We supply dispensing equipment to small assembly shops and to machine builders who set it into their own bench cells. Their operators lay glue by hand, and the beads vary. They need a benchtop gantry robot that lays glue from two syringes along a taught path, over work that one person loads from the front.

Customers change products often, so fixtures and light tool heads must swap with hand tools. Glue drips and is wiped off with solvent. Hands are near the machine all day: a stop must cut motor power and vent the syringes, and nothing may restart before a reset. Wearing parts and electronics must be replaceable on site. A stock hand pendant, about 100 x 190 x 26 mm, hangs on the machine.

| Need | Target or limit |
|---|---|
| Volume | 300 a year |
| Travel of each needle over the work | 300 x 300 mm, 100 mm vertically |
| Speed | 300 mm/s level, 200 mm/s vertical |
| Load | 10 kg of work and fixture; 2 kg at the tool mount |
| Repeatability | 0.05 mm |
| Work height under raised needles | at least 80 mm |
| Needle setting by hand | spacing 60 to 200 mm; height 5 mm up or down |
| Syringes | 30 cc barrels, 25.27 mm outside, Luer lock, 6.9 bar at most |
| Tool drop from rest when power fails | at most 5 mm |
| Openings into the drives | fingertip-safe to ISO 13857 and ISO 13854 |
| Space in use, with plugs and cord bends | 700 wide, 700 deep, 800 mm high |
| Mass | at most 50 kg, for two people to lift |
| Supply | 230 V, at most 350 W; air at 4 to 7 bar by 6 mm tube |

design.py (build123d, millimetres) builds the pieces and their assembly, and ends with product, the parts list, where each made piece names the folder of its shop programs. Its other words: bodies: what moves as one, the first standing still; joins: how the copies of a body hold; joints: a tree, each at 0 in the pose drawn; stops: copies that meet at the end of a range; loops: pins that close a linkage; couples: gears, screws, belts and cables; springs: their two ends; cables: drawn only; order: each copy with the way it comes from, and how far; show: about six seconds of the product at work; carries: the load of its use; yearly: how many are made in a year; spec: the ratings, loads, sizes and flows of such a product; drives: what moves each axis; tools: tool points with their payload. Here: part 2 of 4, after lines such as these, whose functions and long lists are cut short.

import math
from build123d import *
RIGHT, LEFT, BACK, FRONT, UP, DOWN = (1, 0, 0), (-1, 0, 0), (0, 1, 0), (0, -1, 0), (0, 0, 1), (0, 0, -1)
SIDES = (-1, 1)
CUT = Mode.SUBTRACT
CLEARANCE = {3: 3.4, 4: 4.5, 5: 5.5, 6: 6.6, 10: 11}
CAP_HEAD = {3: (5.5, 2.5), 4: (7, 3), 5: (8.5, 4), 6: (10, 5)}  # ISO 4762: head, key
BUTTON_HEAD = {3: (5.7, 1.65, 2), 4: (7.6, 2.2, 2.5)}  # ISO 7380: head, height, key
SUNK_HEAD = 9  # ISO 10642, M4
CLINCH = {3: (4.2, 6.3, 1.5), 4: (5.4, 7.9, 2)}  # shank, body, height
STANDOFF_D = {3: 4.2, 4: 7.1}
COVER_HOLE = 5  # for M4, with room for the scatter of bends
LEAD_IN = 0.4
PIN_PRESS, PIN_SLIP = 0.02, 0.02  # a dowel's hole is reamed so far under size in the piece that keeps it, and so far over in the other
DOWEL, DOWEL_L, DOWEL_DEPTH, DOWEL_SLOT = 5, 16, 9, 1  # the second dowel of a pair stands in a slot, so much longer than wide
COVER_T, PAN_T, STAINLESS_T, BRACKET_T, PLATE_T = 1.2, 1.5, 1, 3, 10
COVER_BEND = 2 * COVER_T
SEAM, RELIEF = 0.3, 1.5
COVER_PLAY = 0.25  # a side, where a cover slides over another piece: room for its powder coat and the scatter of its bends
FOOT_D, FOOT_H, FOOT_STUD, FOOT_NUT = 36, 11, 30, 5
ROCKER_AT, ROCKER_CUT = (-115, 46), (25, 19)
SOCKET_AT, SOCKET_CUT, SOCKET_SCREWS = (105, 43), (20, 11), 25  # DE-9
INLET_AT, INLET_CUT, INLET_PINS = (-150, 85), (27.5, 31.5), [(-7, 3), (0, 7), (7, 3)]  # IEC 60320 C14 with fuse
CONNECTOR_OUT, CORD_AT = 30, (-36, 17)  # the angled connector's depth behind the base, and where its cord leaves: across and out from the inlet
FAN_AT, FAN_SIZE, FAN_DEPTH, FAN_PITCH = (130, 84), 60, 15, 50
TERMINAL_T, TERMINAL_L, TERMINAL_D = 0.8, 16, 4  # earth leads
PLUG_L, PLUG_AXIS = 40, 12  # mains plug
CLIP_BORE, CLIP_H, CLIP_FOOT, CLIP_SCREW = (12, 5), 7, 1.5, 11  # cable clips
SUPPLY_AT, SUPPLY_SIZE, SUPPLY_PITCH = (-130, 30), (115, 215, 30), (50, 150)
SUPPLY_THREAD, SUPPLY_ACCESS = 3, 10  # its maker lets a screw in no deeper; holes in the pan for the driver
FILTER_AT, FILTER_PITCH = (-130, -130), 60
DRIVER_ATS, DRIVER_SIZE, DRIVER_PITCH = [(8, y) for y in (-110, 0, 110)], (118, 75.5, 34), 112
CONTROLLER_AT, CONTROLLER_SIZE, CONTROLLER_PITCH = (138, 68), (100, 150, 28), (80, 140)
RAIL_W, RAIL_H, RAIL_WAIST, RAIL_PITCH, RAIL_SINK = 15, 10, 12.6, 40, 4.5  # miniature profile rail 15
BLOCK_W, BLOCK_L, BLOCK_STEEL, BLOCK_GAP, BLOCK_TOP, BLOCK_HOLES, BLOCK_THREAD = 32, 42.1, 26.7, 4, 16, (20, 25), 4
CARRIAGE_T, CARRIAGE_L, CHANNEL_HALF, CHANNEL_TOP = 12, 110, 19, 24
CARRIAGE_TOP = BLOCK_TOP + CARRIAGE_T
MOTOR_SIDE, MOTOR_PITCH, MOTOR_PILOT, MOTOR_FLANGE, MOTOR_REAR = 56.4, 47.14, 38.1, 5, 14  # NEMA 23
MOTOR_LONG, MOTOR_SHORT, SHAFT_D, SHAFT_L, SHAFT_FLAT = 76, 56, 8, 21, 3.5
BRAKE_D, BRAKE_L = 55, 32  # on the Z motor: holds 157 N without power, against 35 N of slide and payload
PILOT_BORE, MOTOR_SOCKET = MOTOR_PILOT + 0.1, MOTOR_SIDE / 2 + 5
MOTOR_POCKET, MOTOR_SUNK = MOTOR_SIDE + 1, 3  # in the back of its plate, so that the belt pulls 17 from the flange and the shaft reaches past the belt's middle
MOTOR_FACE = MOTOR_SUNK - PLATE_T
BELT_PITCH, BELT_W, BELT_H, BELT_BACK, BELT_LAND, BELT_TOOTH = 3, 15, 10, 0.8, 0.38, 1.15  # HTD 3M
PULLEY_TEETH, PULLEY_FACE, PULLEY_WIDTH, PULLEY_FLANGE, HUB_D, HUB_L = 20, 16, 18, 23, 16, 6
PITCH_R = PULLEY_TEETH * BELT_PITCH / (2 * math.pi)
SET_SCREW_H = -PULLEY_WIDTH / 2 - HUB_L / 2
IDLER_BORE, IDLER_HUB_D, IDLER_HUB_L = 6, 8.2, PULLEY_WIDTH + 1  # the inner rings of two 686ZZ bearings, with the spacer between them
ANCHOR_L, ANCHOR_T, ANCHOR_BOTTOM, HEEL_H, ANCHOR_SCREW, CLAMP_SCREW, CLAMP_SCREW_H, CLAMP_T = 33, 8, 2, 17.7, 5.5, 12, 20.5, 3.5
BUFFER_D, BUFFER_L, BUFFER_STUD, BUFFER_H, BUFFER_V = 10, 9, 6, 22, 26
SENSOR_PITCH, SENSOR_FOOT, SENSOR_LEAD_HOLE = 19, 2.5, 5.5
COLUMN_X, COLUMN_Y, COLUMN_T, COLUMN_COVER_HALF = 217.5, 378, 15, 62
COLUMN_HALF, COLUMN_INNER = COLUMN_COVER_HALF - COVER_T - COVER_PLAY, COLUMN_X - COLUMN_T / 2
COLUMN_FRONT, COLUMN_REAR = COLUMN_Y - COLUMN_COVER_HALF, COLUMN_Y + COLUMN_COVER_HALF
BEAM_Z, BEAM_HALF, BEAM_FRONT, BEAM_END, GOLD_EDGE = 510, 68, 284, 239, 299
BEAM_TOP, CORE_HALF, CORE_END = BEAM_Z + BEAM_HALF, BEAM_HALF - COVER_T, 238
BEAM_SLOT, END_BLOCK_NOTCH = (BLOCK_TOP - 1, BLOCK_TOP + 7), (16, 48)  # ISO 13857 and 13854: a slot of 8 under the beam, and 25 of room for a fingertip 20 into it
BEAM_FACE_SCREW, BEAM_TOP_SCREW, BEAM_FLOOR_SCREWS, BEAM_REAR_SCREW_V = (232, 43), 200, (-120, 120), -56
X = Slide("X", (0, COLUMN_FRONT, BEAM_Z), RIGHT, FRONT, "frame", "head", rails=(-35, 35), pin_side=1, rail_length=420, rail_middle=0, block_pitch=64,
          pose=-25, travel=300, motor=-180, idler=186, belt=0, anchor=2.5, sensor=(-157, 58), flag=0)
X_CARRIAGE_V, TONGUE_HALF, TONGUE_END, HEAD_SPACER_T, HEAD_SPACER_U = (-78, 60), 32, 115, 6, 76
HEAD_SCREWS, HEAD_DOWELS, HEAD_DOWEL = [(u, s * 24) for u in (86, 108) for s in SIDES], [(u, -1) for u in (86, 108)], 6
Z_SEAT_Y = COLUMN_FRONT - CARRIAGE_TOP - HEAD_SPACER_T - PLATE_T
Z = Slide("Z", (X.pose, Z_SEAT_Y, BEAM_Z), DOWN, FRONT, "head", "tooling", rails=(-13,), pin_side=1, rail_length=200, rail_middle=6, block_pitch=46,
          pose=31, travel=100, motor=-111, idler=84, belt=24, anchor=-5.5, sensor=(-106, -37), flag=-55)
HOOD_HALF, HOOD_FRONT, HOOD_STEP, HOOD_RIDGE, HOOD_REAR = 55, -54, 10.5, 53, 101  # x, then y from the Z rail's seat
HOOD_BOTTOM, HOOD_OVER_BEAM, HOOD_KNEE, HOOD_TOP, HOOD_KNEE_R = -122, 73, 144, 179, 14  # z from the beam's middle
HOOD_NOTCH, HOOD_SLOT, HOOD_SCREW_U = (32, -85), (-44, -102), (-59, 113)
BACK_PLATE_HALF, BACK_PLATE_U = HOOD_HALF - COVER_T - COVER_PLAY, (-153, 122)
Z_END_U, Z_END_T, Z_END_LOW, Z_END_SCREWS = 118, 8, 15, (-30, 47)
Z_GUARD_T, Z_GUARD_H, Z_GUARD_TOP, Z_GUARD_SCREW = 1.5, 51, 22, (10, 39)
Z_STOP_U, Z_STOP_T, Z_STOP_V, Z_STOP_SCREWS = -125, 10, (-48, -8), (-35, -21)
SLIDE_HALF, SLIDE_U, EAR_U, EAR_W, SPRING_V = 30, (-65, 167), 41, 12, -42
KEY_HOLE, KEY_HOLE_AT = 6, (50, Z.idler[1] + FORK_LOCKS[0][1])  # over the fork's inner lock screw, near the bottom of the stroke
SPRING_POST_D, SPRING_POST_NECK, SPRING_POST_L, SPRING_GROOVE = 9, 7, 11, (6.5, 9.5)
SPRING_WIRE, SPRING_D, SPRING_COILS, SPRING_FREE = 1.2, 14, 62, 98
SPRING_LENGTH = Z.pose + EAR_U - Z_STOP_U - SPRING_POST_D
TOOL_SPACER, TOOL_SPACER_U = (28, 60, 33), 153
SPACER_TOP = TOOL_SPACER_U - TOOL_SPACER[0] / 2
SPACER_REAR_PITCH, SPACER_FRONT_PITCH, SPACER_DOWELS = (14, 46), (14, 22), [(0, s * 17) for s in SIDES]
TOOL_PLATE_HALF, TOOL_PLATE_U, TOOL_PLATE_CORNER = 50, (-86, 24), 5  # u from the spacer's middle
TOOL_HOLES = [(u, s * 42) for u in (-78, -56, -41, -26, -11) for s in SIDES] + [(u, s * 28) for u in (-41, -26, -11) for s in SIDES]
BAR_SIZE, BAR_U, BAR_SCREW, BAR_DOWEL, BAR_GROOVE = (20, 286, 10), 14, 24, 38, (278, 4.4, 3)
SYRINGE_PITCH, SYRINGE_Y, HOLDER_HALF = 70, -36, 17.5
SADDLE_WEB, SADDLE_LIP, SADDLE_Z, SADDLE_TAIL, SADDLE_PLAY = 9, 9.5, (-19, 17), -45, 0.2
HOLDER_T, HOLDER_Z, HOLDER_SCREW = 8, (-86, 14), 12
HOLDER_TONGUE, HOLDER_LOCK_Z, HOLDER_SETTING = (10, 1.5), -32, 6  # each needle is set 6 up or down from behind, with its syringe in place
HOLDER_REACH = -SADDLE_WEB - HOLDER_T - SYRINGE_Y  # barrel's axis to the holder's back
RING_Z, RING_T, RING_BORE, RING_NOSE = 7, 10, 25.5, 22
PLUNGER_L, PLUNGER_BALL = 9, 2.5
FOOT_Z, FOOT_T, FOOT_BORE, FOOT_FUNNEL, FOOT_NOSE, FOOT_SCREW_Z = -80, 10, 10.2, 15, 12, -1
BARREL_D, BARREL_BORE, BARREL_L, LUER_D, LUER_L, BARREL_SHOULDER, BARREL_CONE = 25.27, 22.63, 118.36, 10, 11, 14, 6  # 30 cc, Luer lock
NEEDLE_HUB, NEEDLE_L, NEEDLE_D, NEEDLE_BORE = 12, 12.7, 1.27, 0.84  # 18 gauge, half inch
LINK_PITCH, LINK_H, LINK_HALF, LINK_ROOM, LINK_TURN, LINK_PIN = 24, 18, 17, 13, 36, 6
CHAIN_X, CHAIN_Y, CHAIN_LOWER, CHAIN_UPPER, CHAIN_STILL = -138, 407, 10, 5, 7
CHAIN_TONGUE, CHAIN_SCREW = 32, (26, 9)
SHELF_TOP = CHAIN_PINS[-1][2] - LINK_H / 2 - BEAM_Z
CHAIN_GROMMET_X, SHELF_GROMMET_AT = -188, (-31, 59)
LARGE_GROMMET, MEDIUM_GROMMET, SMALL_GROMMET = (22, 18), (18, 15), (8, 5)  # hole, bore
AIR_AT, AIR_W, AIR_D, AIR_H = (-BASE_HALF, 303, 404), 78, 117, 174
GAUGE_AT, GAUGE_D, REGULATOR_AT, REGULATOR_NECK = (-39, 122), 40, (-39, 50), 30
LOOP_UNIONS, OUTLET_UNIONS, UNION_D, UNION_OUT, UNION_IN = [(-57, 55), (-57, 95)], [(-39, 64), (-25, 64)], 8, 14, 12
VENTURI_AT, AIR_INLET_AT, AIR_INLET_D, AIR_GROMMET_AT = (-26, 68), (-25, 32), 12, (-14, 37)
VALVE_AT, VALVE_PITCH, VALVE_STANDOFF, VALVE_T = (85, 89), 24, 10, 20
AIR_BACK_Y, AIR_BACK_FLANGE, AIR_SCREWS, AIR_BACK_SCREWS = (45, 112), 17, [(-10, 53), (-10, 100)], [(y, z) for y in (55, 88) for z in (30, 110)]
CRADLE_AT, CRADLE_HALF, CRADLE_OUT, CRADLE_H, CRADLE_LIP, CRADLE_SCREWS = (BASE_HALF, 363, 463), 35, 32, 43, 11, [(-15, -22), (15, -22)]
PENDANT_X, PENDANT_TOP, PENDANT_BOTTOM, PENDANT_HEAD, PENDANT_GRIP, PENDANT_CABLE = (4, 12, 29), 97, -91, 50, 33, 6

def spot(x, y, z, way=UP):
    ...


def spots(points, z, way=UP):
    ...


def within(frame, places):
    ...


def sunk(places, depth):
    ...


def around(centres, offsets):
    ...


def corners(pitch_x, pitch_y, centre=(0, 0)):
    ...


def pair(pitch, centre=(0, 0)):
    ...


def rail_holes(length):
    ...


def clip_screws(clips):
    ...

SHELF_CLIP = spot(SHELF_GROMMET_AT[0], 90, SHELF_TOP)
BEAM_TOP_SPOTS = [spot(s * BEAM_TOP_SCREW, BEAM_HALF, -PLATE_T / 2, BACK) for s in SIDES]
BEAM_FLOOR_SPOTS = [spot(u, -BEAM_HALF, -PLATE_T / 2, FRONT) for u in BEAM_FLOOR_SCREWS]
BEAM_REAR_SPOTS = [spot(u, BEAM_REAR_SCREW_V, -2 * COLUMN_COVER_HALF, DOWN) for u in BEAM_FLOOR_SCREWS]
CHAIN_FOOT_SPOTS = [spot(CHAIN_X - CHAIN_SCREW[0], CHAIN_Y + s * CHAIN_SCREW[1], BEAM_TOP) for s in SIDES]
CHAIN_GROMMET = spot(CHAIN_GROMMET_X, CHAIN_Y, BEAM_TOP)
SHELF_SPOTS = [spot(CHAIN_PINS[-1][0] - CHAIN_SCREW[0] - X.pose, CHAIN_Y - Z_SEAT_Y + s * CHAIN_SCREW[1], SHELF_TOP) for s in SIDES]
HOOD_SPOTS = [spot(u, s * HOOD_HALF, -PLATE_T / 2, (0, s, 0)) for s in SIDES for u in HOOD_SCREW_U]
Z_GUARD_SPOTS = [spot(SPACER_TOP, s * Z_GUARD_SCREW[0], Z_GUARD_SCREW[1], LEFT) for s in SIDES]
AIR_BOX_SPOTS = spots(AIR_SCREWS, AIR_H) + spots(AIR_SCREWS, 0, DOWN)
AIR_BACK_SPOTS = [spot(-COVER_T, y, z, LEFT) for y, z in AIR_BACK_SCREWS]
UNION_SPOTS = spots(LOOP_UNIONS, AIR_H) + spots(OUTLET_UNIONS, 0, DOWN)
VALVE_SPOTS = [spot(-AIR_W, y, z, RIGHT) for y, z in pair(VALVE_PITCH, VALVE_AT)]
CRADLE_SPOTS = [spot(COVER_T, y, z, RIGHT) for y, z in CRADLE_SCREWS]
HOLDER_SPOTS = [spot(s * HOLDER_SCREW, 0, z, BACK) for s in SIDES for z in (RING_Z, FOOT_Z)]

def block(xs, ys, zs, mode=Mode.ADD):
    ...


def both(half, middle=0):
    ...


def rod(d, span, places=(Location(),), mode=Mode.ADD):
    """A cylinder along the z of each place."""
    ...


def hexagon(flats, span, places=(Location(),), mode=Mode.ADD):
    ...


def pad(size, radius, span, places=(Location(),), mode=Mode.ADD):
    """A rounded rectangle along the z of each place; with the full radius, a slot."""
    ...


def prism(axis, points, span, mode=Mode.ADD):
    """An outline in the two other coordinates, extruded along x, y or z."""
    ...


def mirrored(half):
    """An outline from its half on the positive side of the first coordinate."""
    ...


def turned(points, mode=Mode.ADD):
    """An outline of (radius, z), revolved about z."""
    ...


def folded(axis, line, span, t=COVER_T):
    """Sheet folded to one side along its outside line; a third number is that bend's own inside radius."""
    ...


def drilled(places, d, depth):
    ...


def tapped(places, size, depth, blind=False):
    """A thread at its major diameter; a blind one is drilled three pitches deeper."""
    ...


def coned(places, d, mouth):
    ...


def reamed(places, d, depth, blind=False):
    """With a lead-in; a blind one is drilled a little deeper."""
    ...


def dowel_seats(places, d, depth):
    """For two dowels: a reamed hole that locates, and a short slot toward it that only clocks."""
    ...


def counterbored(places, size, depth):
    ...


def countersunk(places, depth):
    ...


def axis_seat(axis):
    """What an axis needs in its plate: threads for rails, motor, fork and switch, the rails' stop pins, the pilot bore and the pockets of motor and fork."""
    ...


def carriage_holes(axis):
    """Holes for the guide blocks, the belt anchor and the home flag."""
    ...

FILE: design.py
def make_beam_cover():
    """In the X axis's frame: top and back of the beam."""
    rear, local = -2 * COLUMN_COVER_HALF, X.frame.inverse()
    with BuildPart() as cover:
        folded("x", [(BEAM_HALF, COLUMN_FRONT - GOLD_EDGE), (BEAM_HALF, rear), (-BEAM_HALF, rear)], both(COLUMN_INNER - SEAM))
        drilled(BEAM_TOP_SPOTS + BEAM_REAR_SPOTS, COVER_HOLE, COVER_T)
        drilled(within(local, CHAIN_FOOT_SPOTS), CLINCH[3][0], COVER_T)
        drilled([local * CHAIN_GROMMET], LARGE_GROMMET[0], COVER_T)
    return cover.part


def make_beam_floor():
    rear = COVER_T - 2 * COLUMN_COVER_HALF
    with BuildPart() as floor:
        folded("x", [(-BEAM_HALF, BEAM_SLOT[0]), (-BEAM_HALF, rear), (BEAM_REAR_SCREW_V + 10, rear)], both(COLUMN_INNER - 0.5))
        block(both(CORE_END), (-BEAM_HALF, -CORE_HALF), (0.5, BEAM_SLOT[0]))  # on in front of the columns
        drilled(BEAM_FLOOR_SPOTS, COVER_HOLE, COVER_T)
        drilled(sunk(BEAM_REAR_SPOTS, COVER_T), CLINCH[4][0], COVER_T)
    return floor.part


# ======== Head

def make_x_carriage():
    """Its tongue hangs below the beam face and carries the head."""
    low, high = X_CARRIAGE_V
    with BuildPart() as carriage:
        prism("z", mirrored([(TONGUE_HALF, -TONGUE_END, 3), (TONGUE_HALF, low, 6), (CARRIAGE_L / 2, low), (CARRIAGE_L / 2, high)]), (BLOCK_TOP, CARRIAGE_TOP))
        block(both(CARRIAGE_L / 2), both(CHANNEL_HALF), (BLOCK_TOP, CHANNEL_TOP), CUT)
        block(both(CARRIAGE_L / 2), both(3.5, 0.5 - BEAM_HALF), (BEAM_SLOT[1] - 1, CARRIAGE_TOP), CUT)  # the beam face's lip runs in it
        carriage_holes(X)
        drilled([spot(v, -u, CARRIAGE_TOP) for u, v in HEAD_SCREWS], CLEARANCE[5], CARRIAGE_T)
        dowel_seats([spot(v, -u, CARRIAGE_TOP) for u, v in HEAD_DOWELS], HEAD_DOWEL, CARRIAGE_T)
    return carriage.part


def make_head_spacer():
    with BuildPart() as spacer:
        block((0, TONGUE_END - 1 - HEAD_SPACER_U), both(TONGUE_HALF), (0, HEAD_SPACER_T))
        drilled(spots(around([(-HEAD_SPACER_U, 0)], HEAD_SCREWS), 0, DOWN), CLEARANCE[5], HEAD_SPACER_T)
        drilled(spots(around([(-HEAD_SPACER_U, 0)], HEAD_DOWELS), 0, DOWN), HEAD_DOWEL + 0.2, HEAD_SPACER_T)
    return spacer.part


def make_z_back_plate():
    with BuildPart() as plate:
        block(BACK_PLATE_U, both(BACK_PLATE_HALF), (-PLATE_T, 0))
        axis_seat(Z)
        block(both(MOTOR_POCKET / 2, Z.motor[0]), (Z.motor[1], BACK_PLATE_HALF), (-PLATE_T, MOTOR_FACE), CUT)  # the motor's pocket runs out at the edge
        tapped(spots(HEAD_SCREWS, 0), 5, PLATE_T)
        reamed(spots(HEAD_DOWELS, -PLATE_T, DOWN), HEAD_DOWEL - PIN_PRESS, PLATE_T)
        drilled(spots([(Z_END_U, v) for v in Z_END_SCREWS] + [(Z_STOP_U, v) for v in Z_STOP_SCREWS], 0), CLEARANCE[4], PLATE_T)
        tapped(sunk(HOOD_SPOTS, COVER_T), 4, 8, blind=True)
    return plate.part


def make_z_end_block():
    """Takes the belt's tension screw and the lower buffer; its horns close the hood's mouth on both sides of the slide."""
    half, horn = BACK_PLATE_HALF - 1.5, SLIDE_HALF + 4
    with BuildPart() as end:
        prism("x", mirrored([(half, 0), (half, Z_GUARD_H), (horn, Z_GUARD_H), (horn, Z_END_LOW, 3.5)]), both(Z_END_T / 2))
        tapped([spot(0, v, 0, DOWN) for v in Z_END_SCREWS], 4, 8, blind=True)
        tapped([spot(Z_END_T / 2, SPRING_V, BUFFER_H, RIGHT)], 4, Z_END_T)
        drilled([spot(Z_END_T / 2, Z.idler[1], BELT_H, RIGHT)], CLEARANCE[4], Z_END_T)
    return end.part


def make_z_guard():
    """Rides on the tool spacer, flush with its sides, and never leaves the hood: no finger finds room between spacer and hood."""
    t, hem = Z_GUARD_T, CARRIAGE_TOP + 0.5
    with BuildPart() as guard:
        folded("x", mirrored([(SLIDE_HALF, hem), (SLIDE_HALF, Z_GUARD_H)]), (Z_GUARD_TOP, SPACER_TOP - 2.5 * t), t)
        folded("y", [(Z_GUARD_TOP, Z_GUARD_H), (SPACER_TOP, Z_GUARD_H), (SPACER_TOP, hem + t)], both(SLIDE_HALF - 2.5 * t), t)
        drilled(sunk(Z_GUARD_SPOTS, -t), COVER_HOLE, t)
        drilled(spots([KEY_HOLE_AT], Z_GUARD_H), KEY_HOLE, t)
    return guard.part


def make_z_stop_block():
    """Carries the upper buffer and the spring's upper post."""
    with BuildPart() as stop:
        block(both(Z_STOP_T / 2), Z_STOP_V, (0, CARRIAGE_TOP))
        tapped([spot(0, v, 0, DOWN) for v in Z_STOP_SCREWS] + [spot(0, SPRING_V, CARRIAGE_TOP)], 4, 10, blind=True)
        tapped([spot(Z_STOP_T / 2, Z.rails[0][1], BUFFER_H, RIGHT)], 4, Z_STOP_T)
    return stop.part


def make_z_slide():
    top, bottom = SLIDE_U
    (ear_top, ear_bottom), tip = both(EAR_W / 2, EAR_U), SPRING_V - 7
    with BuildPart() as slide:
        prism("z", [(top, SLIDE_HALF), (top, -SLIDE_HALF), (ear_top, -SLIDE_HALF, 5.5), (ear_top, tip, 2), (ear_bottom, tip, 2), (ear_bottom, -SLIDE_HALF, 5.5),
                    (bottom, -SLIDE_HALF), (bottom, SLIDE_HALF)], (BLOCK_TOP, CARRIAGE_TOP))
        block(SLIDE_U, (Z.motor[1] - CHANNEL_HALF, SLIDE_HALF), (BLOCK_TOP, CHANNEL_TOP), CUT)  # clears belt, pulley and fork
        carriage_holes(Z)
        tapped([spot(EAR_U, SPRING_V, CARRIAGE_TOP)], 4, CARRIAGE_T)
        countersunk(slide_spots(), CARRIAGE_T)
        drilled(spots([KEY_HOLE_AT], CARRIAGE_TOP), KEY_HOLE, CARRIAGE_T)
    return slide.part


def slide_spots():
    return [spot(u, v, CHANNEL_TOP if v > 0 else BLOCK_TOP, DOWN) for u, v in corners(*SPACER_REAR_PITCH, (TOOL_SPACER_U, 0))]


def make_spring_post():
    bore, neck, rim = CLEARANCE[4] / 2, SPRING_POST_NECK / 2, SPRING_POST_D / 2
    low, high = SPRING_GROOVE
    with BuildPart() as post:
        turned([(bore, 0), (rim, 0), (rim, low), (neck, low), (neck, high), (rim, high), (rim, SPRING_POST_L), (bore, SPRING_POST_L)])
    return post.part


def make_balance_spring():
    with BuildPart() as spring:
        rod(SPRING_D, (0, SPRING_LENGTH))
        rod(SPRING_D - 2 * SPRING_WIRE, (0, SPRING_LENGTH), mode=CUT)
    return spring.part


def make_chain_bracket():
    with BuildPart() as bracket:
        folded("x", [(PLATE_T, -Z_STOP_U - 7), (PLATE_T, SHELF_TOP), (CHAIN_Y + LINK_HALF - Z_SEAT_Y, SHELF_TOP)], Z_STOP_V, BRACKET_T)
        drilled([spot(v, PLATE_T, -Z_STOP_U, FRONT) for v in Z_STOP_SCREWS], CLEARANCE[4], BRACKET_T)
        drilled(SHELF_SPOTS + clip_screws([SHELF_CLIP]), CLINCH[3][0], BRACKET_T)
        drilled([spot(*SHELF_GROMMET_AT, SHELF_TOP)], MEDIUM_GROMMET[0], BRACKET_T)
    return bracket.part


HOOD_LINE = [(HOOD_FRONT, HOOD_BOTTOM), (HOOD_FRONT, HOOD_KNEE, HOOD_KNEE_R), (HOOD_RIDGE, HOOD_TOP, COVER_T), (HOOD_REAR, HOOD_TOP, COVER_T), (HOOD_REAR, HOOD_OVER_BEAM)]


def make_hood_wrap():
    with BuildPart() as wrap:
        folded("x", HOOD_LINE, both(HOOD_HALF - COVER_T))
        block(both(HOOD_NOTCH[0]), both(COVER_T, HOOD_FRONT), (HOOD_BOTTOM, HOOD_NOTCH[1]), CUT)  # the tool spacer rises into it
        block((Z_STOP_V[0] - 1, Z_STOP_V[1] + 1), both(COVER_T, HOOD_REAR), (HOOD_OVER_BEAM, SHELF_TOP + LINK_H), CUT)  # chain bracket and cables
    return wrap.part


def make_hood_side():
    with BuildPart() as side:
        edge = [(*p[:2], *[r + COVER_T for r in p[2:]]) for p in HOOD_LINE]
        prism("x", edge + [(HOOD_STEP, HOOD_OVER_BEAM, 1), (HOOD_STEP, HOOD_BOTTOM)], both(COVER_T / 2))
        drilled([spot(COVER_T / 2, PLATE_T / 2, -u, RIGHT) for u in HOOD_SCREW_U], COVER_HOLE, COVER_T)
        pad((4, 14), 2, both(COVER_T), [spot(0, *HOOD_SLOT, RIGHT)], CUT)
    return side.part


# ======== Tooling

def make_tool_spacer():
    height, width, t = TOOL_SPACER
    with BuildPart() as spacer:
        block(both(height / 2), both(width / 2), (0, t))
        tapped(spots(corners(*SPACER_REAR_PITCH), 0, DOWN), 4, 10, blind=True)
        tapped(spots(corners(*SPACER_FRONT_PITCH), t), 5, 10, blind=True)
        reamed(spots(SPACER_DOWELS, t), DOWEL - PIN_PRESS, DOWEL_DEPTH, blind=True)
        tapped(within(Pos(-TOOL_SPACER_U, 0, -CARRIAGE_TOP), Z_GUARD_SPOTS), 4, 8, blind=True)
    return spacer.part


def make_tool_plate():
    with BuildPart() as plate:
        block(TOOL_PLATE_U, both(TOOL_PLATE_HALF), (0, PLATE_T))
        chamfer(plate.edges().filter_by(Axis.Z).group_by(Axis.X)[0], TOOL_PLATE_CORNER)
        counterbored(spots(corners(*SPACER_FRONT_PITCH), PLATE_T), 5, PLATE_T)
        tapped([spot(BAR_U, s * BAR_SCREW, PLATE_T) for s in SIDES], 5, PLATE_T)
        dowel_seats(spots(SPACER_DOWELS, 0, DOWN), DOWEL, PLATE_T)
        reamed([spot(BAR_U, s * BAR_DOWEL, PLATE_T) for s in SIDES], DOWEL - PIN_PRESS, PLATE_T)
        tapped(spots(TOOL_HOLES, PLATE_T), 4, PLATE_T)  # for other heads
    return plate.part


def make_crossbar():
    height, length, t = BAR_SIZE
    with BuildPart() as bar:
        block(both(height / 2), both(length / 2), (0, t))
        pad(BAR_GROOVE[:2], BAR_GROOVE[1], (-BAR_GROOVE[2], 0), [spot(-height / 2, 0, t / 2, LEFT)], CUT)  # the saddles' set screws bear in it and keep a slack holder on
        dowel_seats([spot(0, s * BAR_DOWEL, 0, DOWN) for s in SIDES], DOWEL, t)
        counterbored([spot(0, s * BAR_SCREW, t) for s in SIDES], 5, t)
    return bar.part


def make_holder_saddle():
    half, (tongue, proud) = BAR_SIZE[0] / 2, HOLDER_TONGUE
    with BuildPart() as saddle:
        block(both(HOLDER_HALF), (-SADDLE_WEB, 0), (SADDLE_TAIL, SADDLE_Z[1]))
        block(both(HOLDER_HALF), (0, SADDLE_LIP), SADDLE_Z)
        block(both(HOLDER_HALF), (0, SADDLE_LIP), (-half, half + SADDLE_PLAY), CUT)
        block(both(tongue / 2 + 0.05), (-SADDLE_WEB, proud + SEAM - SADDLE_WEB), (SADDLE_TAIL, SADDLE_Z[1]), CUT)  # guides the holder's tongue
        pad((CLEARANCE[4], CLEARANCE[4] + 2 * HOLDER_SETTING), CLEARANCE[4] / 2, (-SADDLE_WEB, 0), [spot(0, 0, HOLDER_LOCK_Z, BACK)], CUT)
        tapped([spot(0, BAR_SIZE[2] / 2, SADDLE_Z[1])], 4, SADDLE_Z[1] - half)
    return saddle.part


def make_holder_back():
    tongue, proud = HOLDER_TONGUE
    with BuildPart() as back:
        block(both(HOLDER_HALF), (-HOLDER_T, 0), HOLDER_Z)
        block(both(tongue / 2), (0, proud), HOLDER_Z)
        tapped([spot(0, proud, HOLDER_LOCK_Z, BACK)], 4, HOLDER_T + proud)
        countersunk(HOLDER_SPOTS, HOLDER_T)
    return back.part


def make_holder_ring():
    with BuildPart() as ring:
        prism("z", mirrored([(HOLDER_HALF, -RING_NOSE, 13), (HOLDER_HALF, HOLDER_REACH)]), both(RING_T / 2))
        reamed([spot(0, 0, RING_T / 2)], RING_BORE, RING_T)
        tapped([spot(s * HOLDER_SCREW, HOLDER_REACH, 0, BACK) for s in SIDES], 4, 7, blind=True)
        tapped([spot(0, -RING_NOSE, 0, FRONT)], 4, RING_NOSE)
    return ring.part


def make_holder_foot():
    with BuildPart() as foot:
        prism("z", mirrored([(8, -FOOT_NOSE, 3), (HOLDER_HALF, 6), (HOLDER_HALF, HOLDER_REACH)]), both(FOOT_T / 2))
        drilled([spot(0, 0, FOOT_T / 2)], FOOT_BORE, FOOT_T)
        coned([spot(0, 0, FOOT_T / 2)], FOOT_BORE, FOOT_FUNNEL)  # leads the Luer collar in and seats the barrel's shoulder
        tapped([spot(s * HOLDER_SCREW, HOLDER_REACH, 0, BACK) for s in SIDES], 4, 7, blind=True)
        tapped([spot(0, -FOOT_NOSE, FOOT_SCREW_Z, FRONT)], 4, FOOT_NOSE)  # its screw bears on the barrel's solid neck
    return foot.part


# ======== Air box and cradle

def make_air_box():
    inset = COVER_BEND + 0.6
    with BuildPart() as box:
        folded("z", [(0, 0), (-AIR_W, 0), (-AIR_W, AIR_D), (0, AIR_D)], (inset, AIR_H - inset))
        folded("y", [(0, 0), (-AIR_W, 0), (-AIR_W, AIR_H), (0, AIR_H)], (inset, AIR_D - inset))
        for y, z in ((0, 0), (AIR_D - COVER_T, AIR_H - COVER_T)):  # the walls close the corners
            block((inset - AIR_W, 0), (y, y + COVER_T), (0, AIR_H))
            block((inset - AIR_W, 0), (COVER_T + 0.2, AIR_D - COVER_T - 0.2), (z, z + COVER_T))
        for (x, z), d in ((GAUGE_AT, GAUGE_D), (REGULATOR_AT, REGULATOR_NECK)):
            drilled([spot(x, 0, z, FRONT)], d + 0.4, COVER_T)
        drilled(UNION_SPOTS + [spot(*VENTURI_AT, AIR_H)], UNION_D + 0.3, COVER_T)
        drilled([spot(AIR_INLET_AT[0], AIR_D, AIR_INLET_AT[1], BACK)], AIR_INLET_D + 0.3, COVER_T)
        drilled([spot(*AIR_GROMMET_AT, 0, DOWN)], SMALL_GROMMET[0], COVER_T)
        drilled(AIR_BOX_SPOTS, COVER_HOLE, COVER_T)
        drilled(sunk(VALVE_SPOTS, -COVER_T), STANDOFF_D[3], COVER_T)
    return box.part


def make_air_box_back():
    low, high = COVER_T + COVER_PLAY, AIR_H - COVER_T - COVER_PLAY
    with BuildPart() as back:
        folded("y", [(-AIR_BACK_FLANGE, low), (0, low), (0, high), (-AIR_BACK_FLANGE, high)], AIR_BACK_Y)
        block((-COVER_T, 0), (low, AIR_BACK_Y[0]), (low + COVER_BEND + 0.6, high - COVER_BEND - 0.6))  # closes the box in front of the column
        drilled(AIR_BACK_SPOTS, COVER_HOLE, COVER_T)
        drilled(sunk(AIR_BOX_SPOTS, low), CLINCH[4][0], COVER_T)
    return back.part


def make_pendant_cradle():
    half = [(CRADLE_OUT, CRADLE_HALF - CRADLE_LIP), (CRADLE_OUT, CRADLE_HALF), (0, CRADLE_HALF)]
    with BuildPart() as cradle:
        folded("z", half + [(x, -y) for x, y in half[::-1]], (-CRADLE_H, 0))
        fillet([e for e in cradle.edges().filter_by(Axis.X) if abs(e.length - COVER_T) < 0.01], 4)
        drilled(CRADLE_SPOTS, COVER_HOLE, COVER_T)
    return cradle.part


# ======== Standard parts

def shank(size, length):
    tip = 0.12 * size
    return [(0, -length), (size / 2 - tip, -length), (size / 2, tip - length)]


def make_cap_screw(size, length):  # ISO 4762
    head, key = CAP_HEAD[size]
    with BuildPart() as screw:
        turned(shank(size, length) + [(size / 2, 0), (head / 2, 0), (head / 2, 0.9 * size), (0.45 * head, size), (0, size)])
        hexagon(key, (0.45 * size, size), mode=CUT)
    return screw.part


def make_button_screw(size, length):  # ISO 7380
    head, height, key = BUTTON_HEAD[size]
    with BuildPart() as screw:
        turned(shank(size, length) + [(size / 2, 0), (head / 2, 0), (head / 2, 0.15 * height), (0.45 * head, 0.4 * height), (0.22 * head, height), (0, height)])
        hexagon(key, (0.3 * height, height), mode=CUT)
    return screw.part


def make_pan_screw(length):  # ISO 7045, M4
    with BuildPart() as screw:
        turned(shank(4, length) + [(2, 0), (4, 0), (4, 1.4), (2.45, 3.1), (0, 3.1)])
        with Locations((0, 0, 3.1)), PolarLocations(0, 2, angular_range=180):
            Box(4.4, 1, 4, mode=CUT)
    return screw.part


def make_sunk_screw(size, length):  # ISO 10642
    with BuildPart() as screw:
        turned(shank(size, length) + [(size / 2, (size - SUNK_HEAD) / 2), (SUNK_HEAD / 2, 0), (0, 0)])
        hexagon(2.5, (-1.8, 0), mode=CUT)
    return screw.part


def make_set_screw(size, length):  # ISO 4026
    with BuildPart() as screw:
        turned(shank(size, length) + [(size / 2, 0), (0, 0)])
        hexagon(size / 2, (-size / 2, 0), mode=CUT)
    return screw.part


def make_dowel(d, length):  # ISO 2338
    with BuildPart() as pin:
        rod(d, (0, length))
        chamfer(pin.edges().filter_by(GeomType.CIRCLE), LEAD_IN)
    return pin.part


def make_nut(size, flats, height):
    with BuildPart() as nut:
        hexagon(flats, (0, height))
        rod(size, (0, height), mode=CUT)
    return nut.part


def make_ring(bore, d, height):
    with BuildPart() as ring:
        rod(d, (0, height))
        rod(bore, (0, height), mode=CUT)
    return ring.part


def make_clinch_nut(size):
    stem, body, height = CLINCH[size]
    with BuildPart() as nut:
        turned([(size / 2, -0.9), (stem / 2, -0.9), (stem / 2, 0), (body / 2, 0), (body / 2, height), (size / 2, height)])
    return nut.part


def make_grommet(hole, bore, t=COVER_T):
    with BuildPart() as grommet:
        lip = hole / 2 + 1.5
        turned([(bore / 2, 1.5), (lip, 1.5, 0.8), (lip, 0), (hole / 2, 0), (hole / 2, -t), (lip, -t), (lip, -t - 1.5, 0.8), (bore / 2, -t - 1.5)])
    return grommet.part


def make_hole_plug():
    r = KEY_HOLE / 2
    with BuildPart() as plug:
        turned([(0, 1.5), (r + 1.25, 1.5, 1), (r + 1.25, 0), (r - 0.05, 0), (r - 0.05, -COVER_T), (r + 0.3, -COVER_T - 0.3), (r - 0.5, -7), (r - 1.1, -7), (r - 1.1, 0), (0, 0)])
        with Locations((0, 0, -4.3)), PolarLocations(0, 2, angular_range=180):  # four fingers
            Box(KEY_HOLE + 2, 1.2, 7.4, mode=CUT)
    return plug.part


def make_barrel_plunger():
    with BuildPart() as plunger:
        turned(shank(4, PLUNGER_L) + [(2, 0), (3, 0), (3, 3, 0.4), (0, 3)])
        with Locations((0, 0, BARREL_D / 2 + PLUNGER_BALL / 2 - RING_NOSE)):
            Sphere(PLUNGER_BALL / 2)
        hexagon(2, (1, 3), mode=CUT)
    return plunger.part


def make_foot():
    with BuildPart() as foot:
        turned([(0, 3), (FOOT_D / 2, 3), (FOOT_D / 2, 8, 2), (8, FOOT_H), (5, FOOT_H), (5, FOOT_H + FOOT_STUD), (0, FOOT_H + FOOT_STUD)])
    return foot.part


def make_foot_pad():
    with BuildPart() as sole:
        rod(FOOT_D - 2, (0, 3))
    return sole.part


def make_ring_terminal():
    with BuildPart() as terminal:
        rod(8, (0, TERMINAL_T))
        block((0, 9), both(TERMINAL_D / 2), (0, TERMINAL_T))
        rod(TERMINAL_D, (8, TERMINAL_L), [spot(0, 0, TERMINAL_D / 2, RIGHT)])
        rod(4.3, (0, TERMINAL_T), mode=CUT)
    return terminal.part


def make_cable_clip():
    """The cables run along y."""
    eye = [spot(0, 0, CLIP_H, BACK)]
    with BuildPart() as clip:
        block((-3, CLIP_SCREW + 4), both(4), (0, CLIP_FOOT))
        block(both(3), both(4), (0, CLIP_H))
        pad([size + 2 for size in CLIP_BORE], CLIP_BORE[1], both(4), eye)
        pad(CLIP_BORE, CLIP_BORE[1], both(4), eye, CUT)
        drilled([spot(CLIP_SCREW, 0, CLIP_FOOT)], CLEARANCE[3], CLIP_FOOT)
    return clip.part


def make_cable_tie():
    """Round two turns of the pendant's cable, which run along y."""
    eye = [spot(0, 0, 0, BACK)]
    with BuildPart() as tie:
        pad((PENDANT_CABLE + 2, 2 * PENDANT_CABLE + 2), PENDANT_CABLE, both(1.25), eye)
        block(both(2.5), both(2.35), (PENDANT_CABLE, PENDANT_CABLE + 3.6))
        pad((PENDANT_CABLE, 2 * PENDANT_CABLE), PENDANT_CABLE, both(2.35), eye, CUT)
    return tie.part


# ======== Bought drive parts

def rail_section(play=0):
    w, n, h = RAIL_W / 2 + play, RAIL_WAIST / 2 + play, RAIL_H
    return mirrored([(w, 0), (w, 0.45 * h), (n, 0.58 * h), (n, 0.68 * h), (w, 0.8 * h), (w, h + play)])


def make_rail(length):
    with BuildPart() as rail:
        prism("x", rail_section(), both(length / 2))
        drilled(spots(rail_holes(length), RAIL_H), 3.5, RAIL_H)
        drilled(spots(rail_holes(length), RAIL_H), 6, RAIL_SINK)
    return rail.part

def make_guide_block():
    with BuildPart() as guide:
        block(both(BLOCK_STEEL / 2), both(BLOCK_W / 2), (BLOCK_GAP, BLOCK_TOP))
        block(both(BLOCK_L / 2), both(BLOCK_W / 2 - 0.5), (BLOCK_GAP, BLOCK_TOP - 0.6))  # end caps with wipers
        prism("x", rail_section(0.03), both(BLOCK_L / 2), CUT)
        tapped(spots(corners(*BLOCK_HOLES), BLOCK_TOP), 3, BLOCK_THREAD)
    return guide.part


def motor_length(span, grooved=True):
    half, corner, groove = MOTOR_SIDE / 2, 4, MOTOR_PITCH / 2 - 4.8
    quarter = [(groove, half), (groove, groove, 4.5), (half, groove)] if grooved else [(half - corner, half), (half, half - corner)]
    prism("z", mirrored(quarter + [(p[0], -p[1], *p[2:]) for p in quarter[::-1]]), span)


def make_motor_caps(length, socket_turn=0):
    """The flange's face lies on z = 0."""
    with BuildPart() as caps:
        motor_length((-MOTOR_FLANGE, 0), grooved=False)
        rod(MOTOR_PILOT, (0, 1.6))
        motor_length((-length, MOTOR_REAR - length))
        with Locations(Rot(0, 0, socket_turn)):  # the lead's socket
            block((0, MOTOR_SOCKET), both(8), (2 - length, MOTOR_REAR - 2 - length))
        rod(SHAFT_D + 0.06, (4 - length, 2), mode=CUT)
        drilled(spots(corners(MOTOR_PITCH, MOTOR_PITCH), 0), 5.1, MOTOR_FLANGE)
    return caps.part


def make_motor_stator(length):
    with BuildPart() as stator:
        motor_length((MOTOR_REAR - length, -MOTOR_FLANGE))
        rod(35.4, (-length, 0), mode=CUT)
    return stator.part


def make_motor_rotor(length):
    with BuildPart() as rotor:
        rod(SHAFT_D, (4.1 - length, SHAFT_L))
        chamfer(rotor.edges().filter_by(GeomType.CIRCLE), 0.5)
        rod(35, (MOTOR_REAR + 0.5 - length, -MOTOR_FLANGE - 0.1))
        block(both(SHAFT_D), (SHAFT_FLAT, SHAFT_D), (3, SHAFT_L), CUT)
    return rotor.part


def make_motor_brake():
    with BuildPart() as brake:
        rod(BRAKE_D, (-MOTOR_SHORT - BRAKE_L, -MOTOR_SHORT))
        chamfer(brake.edges().sort_by(Axis.Z)[0], 1.5)
    return brake.part


def toothed_wheel():
    """HTD 3M teeth between two flanges, about the belt's middle."""
    tip = PITCH_R - BELT_LAND
    with BuildSketch() as teeth:
        Circle(tip)
        with PolarLocations(tip, PULLEY_TEETH, start_angle=180 / PULLEY_TEETH):
            SlotOverall(2.6, 2.2, mode=CUT)
    extrude(teeth.sketch, PULLEY_FACE / 2, both=True)
    for s in SIDES:
        rod(PULLEY_FLANGE, (s * PULLEY_FACE / 2, s * PULLEY_WIDTH / 2))


HUB_SPOTS = [spot(HUB_D / 2, 0, SET_SCREW_H, RIGHT), spot(0, HUB_D / 2, SET_SCREW_H, BACK)]


def make_drive_pulley():
    with BuildPart() as pulley:
        toothed_wheel()
        rod(HUB_D, both(HUB_L / 2, SET_SCREW_H))
        rod(SHAFT_D, both(PULLEY_WIDTH), mode=CUT)
        tapped(HUB_SPOTS, 3, HUB_D / 2 - 2)
    return pulley.part


def make_idler_pulley():
    with BuildPart() as pulley:
        toothed_wheel()
        rod(IDLER_HUB_D + 0.06, both(PULLEY_WIDTH), mode=CUT)
    return pulley.part


def make_idler_hub():
    with BuildPart() as hub:
        rod(IDLER_HUB_D, both(IDLER_HUB_L / 2))
        rod(IDLER_BORE, both(IDLER_HUB_L / 2), mode=CUT)
        chamfer(hub.edges().filter_by(GeomType.CIRCLE), 0.3)
    return hub.part


def belt_point(centres, s, out):
    """The point s along the pitch line from the driving pulley, and so far outside it."""
    half = centres + math.pi * PITCH_R
    if s >= half:
        x, y = belt_point(centres, s - half, out)
        return centres - x, -y
    turn = max(s - centres, 0) / PITCH_R
    return min(s, centres) + (PITCH_R + out) * math.sin(turn), (PITCH_R + out) * math.cos(turn)


def belt_length(axis):
    return 2 * (axis.idler[0] - axis.motor[0]) + PULLEY_TEETH * BELT_PITCH


def make_belt(axis):
    centres = axis.idler[0] - axis.motor[0]
    tooth = [(-1.05, 0), (-0.5, BELT_TOOTH), (0.5, BELT_TOOTH), (1.05, 0)]
    with BuildPart() as belt:
        pad((centres + 2 * (PITCH_R + BELT_BACK), 2 * (PITCH_R + BELT_BACK)), PITCH_R + BELT_BACK, both(BELT_W / 2), [Pos(centres / 2, 0)])
        prism("z", [belt_point(centres, (k + 0.5) * BELT_PITCH + s, -BELT_LAND - depth) for k in range(belt_length(axis) // BELT_PITCH) for s, depth in tooth], both(BELT_W), CUT)
    return belt.part


def make_belt_clamp():
    face = BELT_BACK + BELT_LAND
    with BuildPart() as clamp:
        block(both(ANCHOR_L / 2), (face, face + CLAMP_T), (ANCHOR_BOTTOM, CHANNEL_TOP - 0.3))
        with Locations((0, face, (ANCHOR_BOTTOM + HEEL_H) / 2)), GridLocations(BELT_PITCH, 1, ANCHOR_L // BELT_PITCH, 1):
            Box(2.2, 2 * BELT_TOOTH, HEEL_H - ANCHOR_BOTTOM, mode=CUT)
        drilled([spot(s * CLAMP_SCREW, face + CLAMP_T, CLAMP_SCREW_H, BACK) for s in SIDES], CLEARANCE[3], CLAMP_T)
    return clamp.part


def make_buffer():
    """Hard enough to stop a loaded carriage from full speed before its belt clamp reaches a pulley."""
    with BuildPart() as buffer:
        turned([(0, -BUFFER_STUD), (2, -BUFFER_STUD), (2, 0), (BUFFER_D / 2, 0), (BUFFER_D / 2, BUFFER_L, 1), (0, BUFFER_L)])
    return buffer.part


def make_home_switch():
    with BuildPart() as switch:
        pad((SENSOR_PITCH + 6.5, 8), 2, (0, SENSOR_FOOT))
        block(both(3.5), both(6), (0, 12))
        block(both(3.5), both(2.5), (4, 12), CUT)
        drilled(spots(pair(SENSOR_PITCH), SENSOR_FOOT), CLEARANCE[3], SENSOR_FOOT)
    return switch.part


def link_cheeks(x, toward, outer):
    """One end of a chain link: outer cheeks with holes or inner cheeks with pins, about a hinge at x."""
    middle = (LINK_ROOM + LINK_HALF) / 2
    span = (middle + 0.1, LINK_HALF) if outer else (LINK_ROOM, middle - 0.1)
    for s in SIDES:
        hinge = [spot(x, 0, 0, (0, s, 0))]
        rod(LINK_H, span, hinge)
        block((x, x + toward * LINK_PITCH / 2), [s * y for y in span], both(LINK_H / 2))
        block((x + toward * (LINK_H / 2 + 0.3), x + toward * LINK_PITCH / 2), (s * LINK_ROOM, s * LINK_HALF), both(LINK_H / 2))
        rod(LINK_PIN + 0.2 * outer, (LINK_ROOM, LINK_HALF), hinge, CUT if outer else Mode.ADD)


def make_chain_link():
    with BuildPart() as link:
        link_cheeks(0, 1, outer=False)
        link_cheeks(LINK_PITCH, -1, outer=True)
        block((0.6, LINK_PITCH - 0.6), both(LINK_ROOM), (-LINK_H / 2, 1.5 - LINK_H / 2))
        block((4.5, LINK_PITCH - 4.5), both(LINK_ROOM), (LINK_H / 2 - 1.5, LINK_H / 2))
    return link.part


def make_chain_end(outer):
    with BuildPart() as end:
        link_cheeks(0, -1, outer)
        block((-CHAIN_TONGUE, -LINK_H / 2 - 0.3), both(LINK_HALF), (-LINK_H / 2, 2 - LINK_H / 2))
        for s in SIDES:
            prism("y", [(-CHAIN_TONGUE, 2 - LINK_H / 2), (-LINK_PITCH / 2, 2 - LINK_H / 2), (-LINK_PITCH / 2, LINK_H / 2)], (s * LINK_ROOM, s * LINK_HALF))
        drilled([spot(-CHAIN_SCREW[0], s * CHAIN_SCREW[1], 2 - LINK_H / 2) for s in SIDES], CLEARANCE[3], 2)
    return end.part


# ======== Bought electrical parts

def make_power_supply():
    w, length, h = SUPPLY_SIZE
    with BuildPart() as supply:
        block(both(w / 2), both(length / 2), (0, h))
        block(both(w / 2 - 2), (-length / 2, 16 - length / 2), (14, h), CUT)  # terminal bay
        rod(6, (14, 16), [Pos(9.5 * k, 8 - length / 2) for k in range(-4, 5)])
        pad((50, 3), 1.5, (h - 1, h), [Pos(15, 30 + 6 * k) for k in range(9)], CUT)
        tapped(spots(corners(*SUPPLY_PITCH), 0, DOWN), 4, SUPPLY_THREAD + 2)
    return supply.part


def make_mains_filter():
    with BuildPart() as case:
        pad((FILTER_PITCH + 10, 16), 5, (0, 1))
        pad((46, 42), 3, (0, 28))
        drilled(spots(pair(FILTER_PITCH), 1), CLEARANCE[4], 1)
    return case.part


def make_stepper_driver():
    length, w, h = DRIVER_SIZE
    with BuildPart() as driver:
        block(both(length / 2), both(w / 2), (0, 3))
        block(both(length / 2 - 9), (12 - w / 2, w / 2), (0, h))
        pad((3, 30), 1.5, (h - 1, h), [Pos(7 * k, 12) for k in range(-5, 6)], CUT)
        drilled(spots(pair(DRIVER_PITCH), 3), CLEARANCE[4], 3)
    return driver.part


def make_driver_terminals():
    front = -DRIVER_SIZE[1] / 2
    with BuildPart() as plugs:
        for x in (-30, 30):  # motor and supply; step and direction
            block(both(16, x), (front, front + 12), (3, 18))
            drilled(spots([(x + 5.08 * (k - 2.5), front + 8) for k in range(6)], 18), 3, 1)
    return plugs.part


def make_motion_controller():
    w, length, h = CONTROLLER_SIZE
    with BuildPart() as controller:
        block(both(w / 2), both(length / 2), (0, 1.5))
        block(both(w / 2), both(length / 2 - 10), (0, h))
        pad((39, 9), 3, (h, h + 6), [Pos(8, -50)])  # DB-44
        pad((17, 9), 3, (h, h + 6), [Pos(-32, -50)])  # DE-9
        drilled(spots(corners(*CONTROLLER_PITCH), 1.5), CLEARANCE[4], 1.5)
    return controller.part


def make_fan():
    with BuildPart() as fan:
        pad((FAN_SIZE, FAN_SIZE), 4, (0, FAN_DEPTH))
        rod(FAN_SIZE - 3, (0, FAN_DEPTH), mode=CUT)
        rod(26, (0, FAN_DEPTH - 1))
        block(both(FAN_SIZE / 2), both(1.5), (0, 2))
        block(both(1.5), both(FAN_SIZE / 2), (0, 2))
        with Locations((0, 0, 8.5)), PolarLocations(19, 7):
            Box(16, 13, 1, rotation=(40, 0, 0))
        tapped(spots(corners(FAN_PITCH, FAN_PITCH), FAN_DEPTH), 4, FAN_DEPTH)
    return fan.part


def snap_in_body(cut, bezel, depth):
    """A case behind a bezel, with two catches behind the panel, whose face is z = 0."""
    pad(bezel, 1.5, (0, 2))
    block(both(cut[0] / 2 - 0.1), both(cut[1] / 2 - 0.1), (-depth, 0))
    prism("y", mirrored([(cut[0] / 2 + 0.5, -COVER_T), (cut[0] / 2 - 0.2, -7)]), both(4))


def make_mains_inlet():
    with BuildPart() as inlet:
        snap_in_body(INLET_CUT, (31, 35), 24)
        prism("z", mirrored([(12, -3), (12, 8), (7, 13)]), (-15, 2), CUT)
        for x, y in INLET_PINS:
            block(both(1, x), both(2, y), (-15, -2))
        block(both(11), (-14, -6), (2, 3))  # fuse drawer
    return inlet.part


def make_mains_connector():  # IEC 60320 C13, angled: its cord leaves along the base's back
    end, out = CORD_AT
    with BuildPart() as connector:
        prism("z", mirrored([(11.9, -2.9), (11.9, 7.9), (6.9, 12.9)]), (-15, 4))
        prism("y", [(14, 4), (14, CONNECTOR_OUT, 6), (-14, CONNECTOR_OUT, 6), (end, out + 4.5), (end, out - 4.5), (-14, 4)], (-4, 14))
        for x, y in INLET_PINS:
            block(both(0.98, x), both(2.2, y), (-15, -1), CUT)
    return connector.part


def make_rocker_case():
    with BuildPart() as case:
        snap_in_body(ROCKER_CUT, (28, 22), 20)
    return case.part


def make_rocker():
    with BuildPart() as rocker:
        prism("y", [(-10, 2), (10, 2), (10, 3), (0, 4), (-10, 7)], both(8))
    return rocker.part


def make_push_button():
    with BuildPart() as button:
        turned([(0, -28), (6, -28), (6, -20), (8, -20), (8, 0), (9, 0), (9, 0.8), (7.5, 1.8), (6.2, 1.8), (6.2, 1), (5.8, 1), (5.8, 1.8), (0, 1.8)])
    return button.part


def make_stop_body():
    with BuildPart() as body:
        turned([(0, -32), (7, -32), (7, -16), (8, -16), (8, 0), (10, 0), (10, 7), (0, 7)])
    return body.part


def make_stop_mushroom():
    with BuildPart() as head:
        turned([(0, 7), (7, 7), (7, 12), (13.5, 13), (13.5, 21, 3), (6, 23), (0, 23)])
    return head.part


def d_shell(grow=0):
    return mirrored([(7.5 + grow, -4 - grow, 2), (8.9 + grow, 4 + grow, 2)])


def make_pendant_socket():
    """DE-9; its flange lies behind the panel, whose face is z = 0."""
    with BuildPart() as socket:
        pad((31, 12.5), 1, (-COVER_T - 3, -COVER_T))
        prism("z", d_shell(), (-12, 5))
        tapped(spots(pair(SOCKET_SCREWS), -COVER_T), 3, 3)
    return socket.part


def make_jack_screw():
    with BuildPart() as screw:
        hexagon(4.75, (0, 5))
        rod(3, (-5, 0))
        tapped([spot(0, 0, 5)], 3, 4)
    return screw.part


def make_pendant_plug():
    with BuildPart() as plug:
        prism("y", mirrored([(16.5, 5), (16.5, 17), (8.5, 17), (8, 36, 5)]), both(7.5))
        turned([(0, 36), (5.5, 36), (4.5, 44, 1), (0, 44)])
        prism("z", d_shell(0.6), (0.5, 5))
        prism("z", d_shell(0.1), (0.5, 5), CUT)
        drilled(spots(pair(SOCKET_SCREWS), 17), 3.2, 12)
    return plug.part


def make_plug_screw():
    with BuildPart() as screw:
        turned(shank(3, 15) + [(1.5, 0), (3, 0), (3, 20, 1), (0, 20)])
    return screw.part


def pendant_outline():
    """The shoulders rest on the cradle's top edge, z = 0."""
    seat = CRADLE_HALF - COVER_T
    return mirrored([(PENDANT_GRIP, PENDANT_BOTTOM, 14), (PENDANT_GRIP, 2 * (PENDANT_GRIP - seat)), (PENDANT_HEAD, 2 * (PENDANT_HEAD - seat), 40), (PENDANT_HEAD, PENDANT_TOP, 10)])


def make_pendant_back():
    back, seam, _ = PENDANT_X
    with BuildPart() as shell:
        prism("x", pendant_outline(), (back, seam))
        prism("x", mirrored([(29, PENDANT_TOP), (26, PENDANT_TOP + 17, 7)]), (back + 1, seam))  # hanging handle
        prism("x", mirrored([(22, PENDANT_TOP), (20, PENDANT_TOP + 10, 4)]), (back, seam), CUT)
        prism("x", mirrored([(16, PENDANT_BOTTOM), (16, PENDANT_BOTTOM - 14, 2), (8, PENDANT_BOTTOM - 22), (4.5, PENDANT_BOTTOM - 36)]), both(7, seam))  # the cable's plug
    return shell.part


def make_pendant_front():
    _, seam, face = PENDANT_X
    with BuildPart() as shell:
        prism("x", pendant_outline(), (seam, face))
        fillet(shell.edges().group_by(Axis.X)[-1], 5)
        pad((68, 52), 2, (-1.5, 0), [spot(face, 0, 58, RIGHT)], CUT)
        pad((53, 96), 3, (-1.5, 0), [spot(face, 0, -25, RIGHT)], CUT)
    return shell.part


def make_pendant_screen():
    with BuildPart() as screen:
        pad((66, 50), 1, (-1.5, -0.7), [spot(PENDANT_X[2], 0, 58, RIGHT)])
    return screen.part


def make_pendant_keys():
    with BuildPart() as keys:
        middle = spot(PENDANT_X[2], 0, -25, RIGHT)
        pad((52, 95), 3, (-1.5, -1), [middle])
        pad((10.5, 9), 2, (-1, 0.5), within(middle, GridLocations(12.4, 11.5, 4, 8).local_locations))
    return keys.part


def make_mains_plug():  # GB 1002, 10 A: live and neutral blades at 30 degrees, and the longer earth blade
    face = Pos(0, PLUG_L, PLUG_AXIS)
    with BuildPart() as plug:
        prism("y", mirrored([(17, 0, 4), (17, 14, 6), (7, 30, 4)]), (24, PLUG_L))
        prism("z", mirrored([(4.5, 0), (6, 12), (14, 24)]), both(6, PLUG_AXIS))
        for turn, reach, length in ((0, 10.3, 21), (120, 7.9, 18), (-120, 7.9, 18)):
            with Locations(face * Rot(0, turn, 0) * Pos(0, length / 2, reach) * Rot(0, turn / 4, 0)):
                Box(1.5, length, 6.3)
    return plug.part


# ======== Bought air parts; a panel's outer face is z = 0

def port(places, d=4):
    """Push-in sockets that end at the places."""
    rod(d + 5, (-10, 0), places)
    drilled(places, d, 4)


def make_gauge_case():
    r = GAUGE_D / 2
    with BuildPart() as case:
        turned([(0, -42), (5, -42), (5, -20), (r, -20), (r, 0), (r + 1.5, 0), (r + 1.5, 5, 1.5), (r - 2, 5), (r - 2, -1), (0, -1)])
        port([spot(0, -12, -37, FRONT)])
    return case.part


def make_gauge_dial():
    with BuildPart() as dial:
        rod(GAUGE_D - 4, (-1, 2))
        rod(2, (-1, 2), mode=CUT)
        with Locations((0, 0, 2)), PolarLocations(15, 21, start_angle=-45, angular_range=270, endpoint=True):
            Box(3.5, 0.6, 0.6, mode=CUT)
    return dial.part


def make_gauge_pointer():
    with BuildPart() as pointer:
        rod(4, (2, 3))
        rod(2, (-1, 2))
        prism("z", [(-11, -10.5), (-10.5, -11), (7, 5.5), (5.5, 7)], (2.4, 3))
    return pointer.part


def make_gauge_window():
    with BuildPart() as window:
        rod(GAUGE_D - 4, (3.6, 4.6))
    return window.part


def make_regulator_body():
    with BuildPart() as body:
        rod(REGULATOR_NECK, (-COVER_T, 7))
        hexagon(7, (7, 18))
        pad((40, 40), 6, (-52, -COVER_T))
        rod(10, both(31), [spot(0, 0, -37, RIGHT)])
        for x in (-26, 0, 26):  # outlet, gauge, inlet
            rod(8, (0, 20), [spot(x, 0, -37, BACK)])
            port([spot(x, 28, -37, BACK)])
    return body.part


def make_regulator_knob():
    with BuildPart() as knob:
        turned([(0, 7), (13.5, 7), (12.5, 29, 2), (0, 29)])
        with Locations((0, 0, 21)), PolarLocations(13.6, 16):
            Cylinder(1.3, 18, mode=CUT)
        hexagon(7, (7, 18), mode=CUT)
    return knob.part


def make_regulator_nut():
    with BuildPart() as nut:
        rod(35, (0, 6))
        rod(REGULATOR_NECK, (0, 6), mode=CUT)
        with Locations((0, 0, 3)), PolarLocations(18, 12):
            Cylinder(1.3, 6, mode=CUT)
    return nut.part


def make_union():
    with BuildPart() as union:
        hexagon(11, (0, 5))
        turned([(1.25, -UNION_IN), (UNION_D / 2, -UNION_IN), (UNION_D / 2, 0), (4.8, 0), (4.8, UNION_OUT - 3), (1.25, UNION_OUT - 3)])
        rod(2.5, (0, 5), mode=CUT)
        drilled([spot(0, 0, UNION_OUT), spot(0, 0, -UNION_IN, DOWN)], 4, 7)
    return union.part


def make_union_collar():
    with BuildPart() as collar:
        turned([(2, UNION_OUT - 3), (3.2, UNION_OUT - 3), (3.2, UNION_OUT - 1.5), (5, UNION_OUT - 1.5), (5, UNION_OUT), (2, UNION_OUT)])
    return collar.part


def make_venturi():
    with BuildPart() as venturi:
        block(both(8), both(8), (-36, -COVER_T))
        turned([(0, -COVER_T), (UNION_D / 2, -COVER_T), (UNION_D / 2, 8), (2, 8), (2, 14), (3.5, 14), (3.5, 21, 0.8), (0, 21)])  # suck-back needle
        port([spot(-12, 0, -28, LEFT), spot(0, 12, -28, BACK)])
    return venturi.part


def make_air_filter():
    with BuildPart() as case:
        turned([(0, -40), (11, -40, 3), (11, -COVER_T), (AIR_INLET_D / 2, -COVER_T), (AIR_INLET_D / 2, 14), (3, 14), (3, 2), (0, 2)])
        port([spot(0, -17, z, FRONT) for z in (-15, -29)])
    return case.part


def make_solenoid_valve():
    """Its mounting face is x = 0."""
    with BuildPart() as valve:
        block((0, VALVE_T), both(18), both(13))
        block((1, VALVE_T - 1), (-2, 18), (-45, -13))  # coil
        port([spot(VALVE_T / 2, s * 10, 22) for s in SIDES] + [spot(VALVE_T / 2 + s * 5, -11, -22, DOWN) for s in SIDES])
        drilled([spot(VALVE_T, s * VALVE_PITCH / 2, 0, RIGHT) for s in SIDES], CLEARANCE[3], VALVE_T)
    return valve.part


def make_barrel():
    """The end of the Luer collar is z = 0."""
    r, bore, cone = BARREL_D / 2, BARREL_BORE / 2, LUER_L + BARREL_CONE
    with BuildPart() as barrel:
        pad((40, 28), 10, (BARREL_L - 2, BARREL_L))
        rod(BARREL_BORE, (0, BARREL_L), mode=CUT)
        turned([(1, 0), (2, 0), (2, 6), (4, 6), (4, 0), (LUER_D / 2, 0), (LUER_D / 2, LUER_L), (BARREL_SHOULDER / 2, LUER_L), (r, cone), (r, BARREL_L), (bore, BARREL_L), (bore, cone + 1), (1, LUER_L)])
    return barrel.part


def make_piston():
    r = BARREL_BORE / 2 + 0.04  # its lips press on the bore
    with BuildPart() as piston:
        turned([(0, 0), (r, 7), (r, 18), (r - 1, 18), (r - 1, 8), (0, 1.5)])
    return piston.part


def make_adapter():
    """The barrel's flange ends at z = 0; a quarter turn hooks the adapter under it."""
    with BuildPart() as adapter:
        pad((46, 24), 9, (-5, 4))
        rod(42, (-2, 0), mode=CUT)
        block(both(14.5), both(12), (-5, 0), CUT)
        turned([(0, -9), (BARREL_BORE / 2, -9, 1), (BARREL_BORE / 2, 4), (4, 7), (3.5, 15), (0, 15)])
        rod(2.5, (-9, 15), mode=CUT)
        drilled([spot(0, 0, 15)], 4, 6)
    return adapter.part


def make_needle():
    tip = 4 - NEEDLE_HUB - NEEDLE_L
    with BuildPart() as needle:
        turned([(NEEDLE_BORE / 2, tip), (NEEDLE_D / 2, tip), (NEEDLE_D / 2, 4 - NEEDLE_HUB), (1.8, 4 - NEEDLE_HUB), (3, 0), (4, 0), (4, 4), (2, 4), (2, -1), (NEEDLE_BORE / 2, -4)])
    return needle.part


# ======== The parts list

WHITE, BLUE, GOLD, CLEAR_ANODISED = "#e6e9ee paint", "#1746b8 paint", "#c68a1c anodised", "aluminium"
BLACK, ORANGE, RED = "black plastic", "#e8601c plastic", "#c4161c plastic"
ALUMINIUM, STEEL, GALVANISED, STAINLESS = "aluminium 6061-T6", "steel DC01", "galvanised steel DX51D", "stainless steel 304"
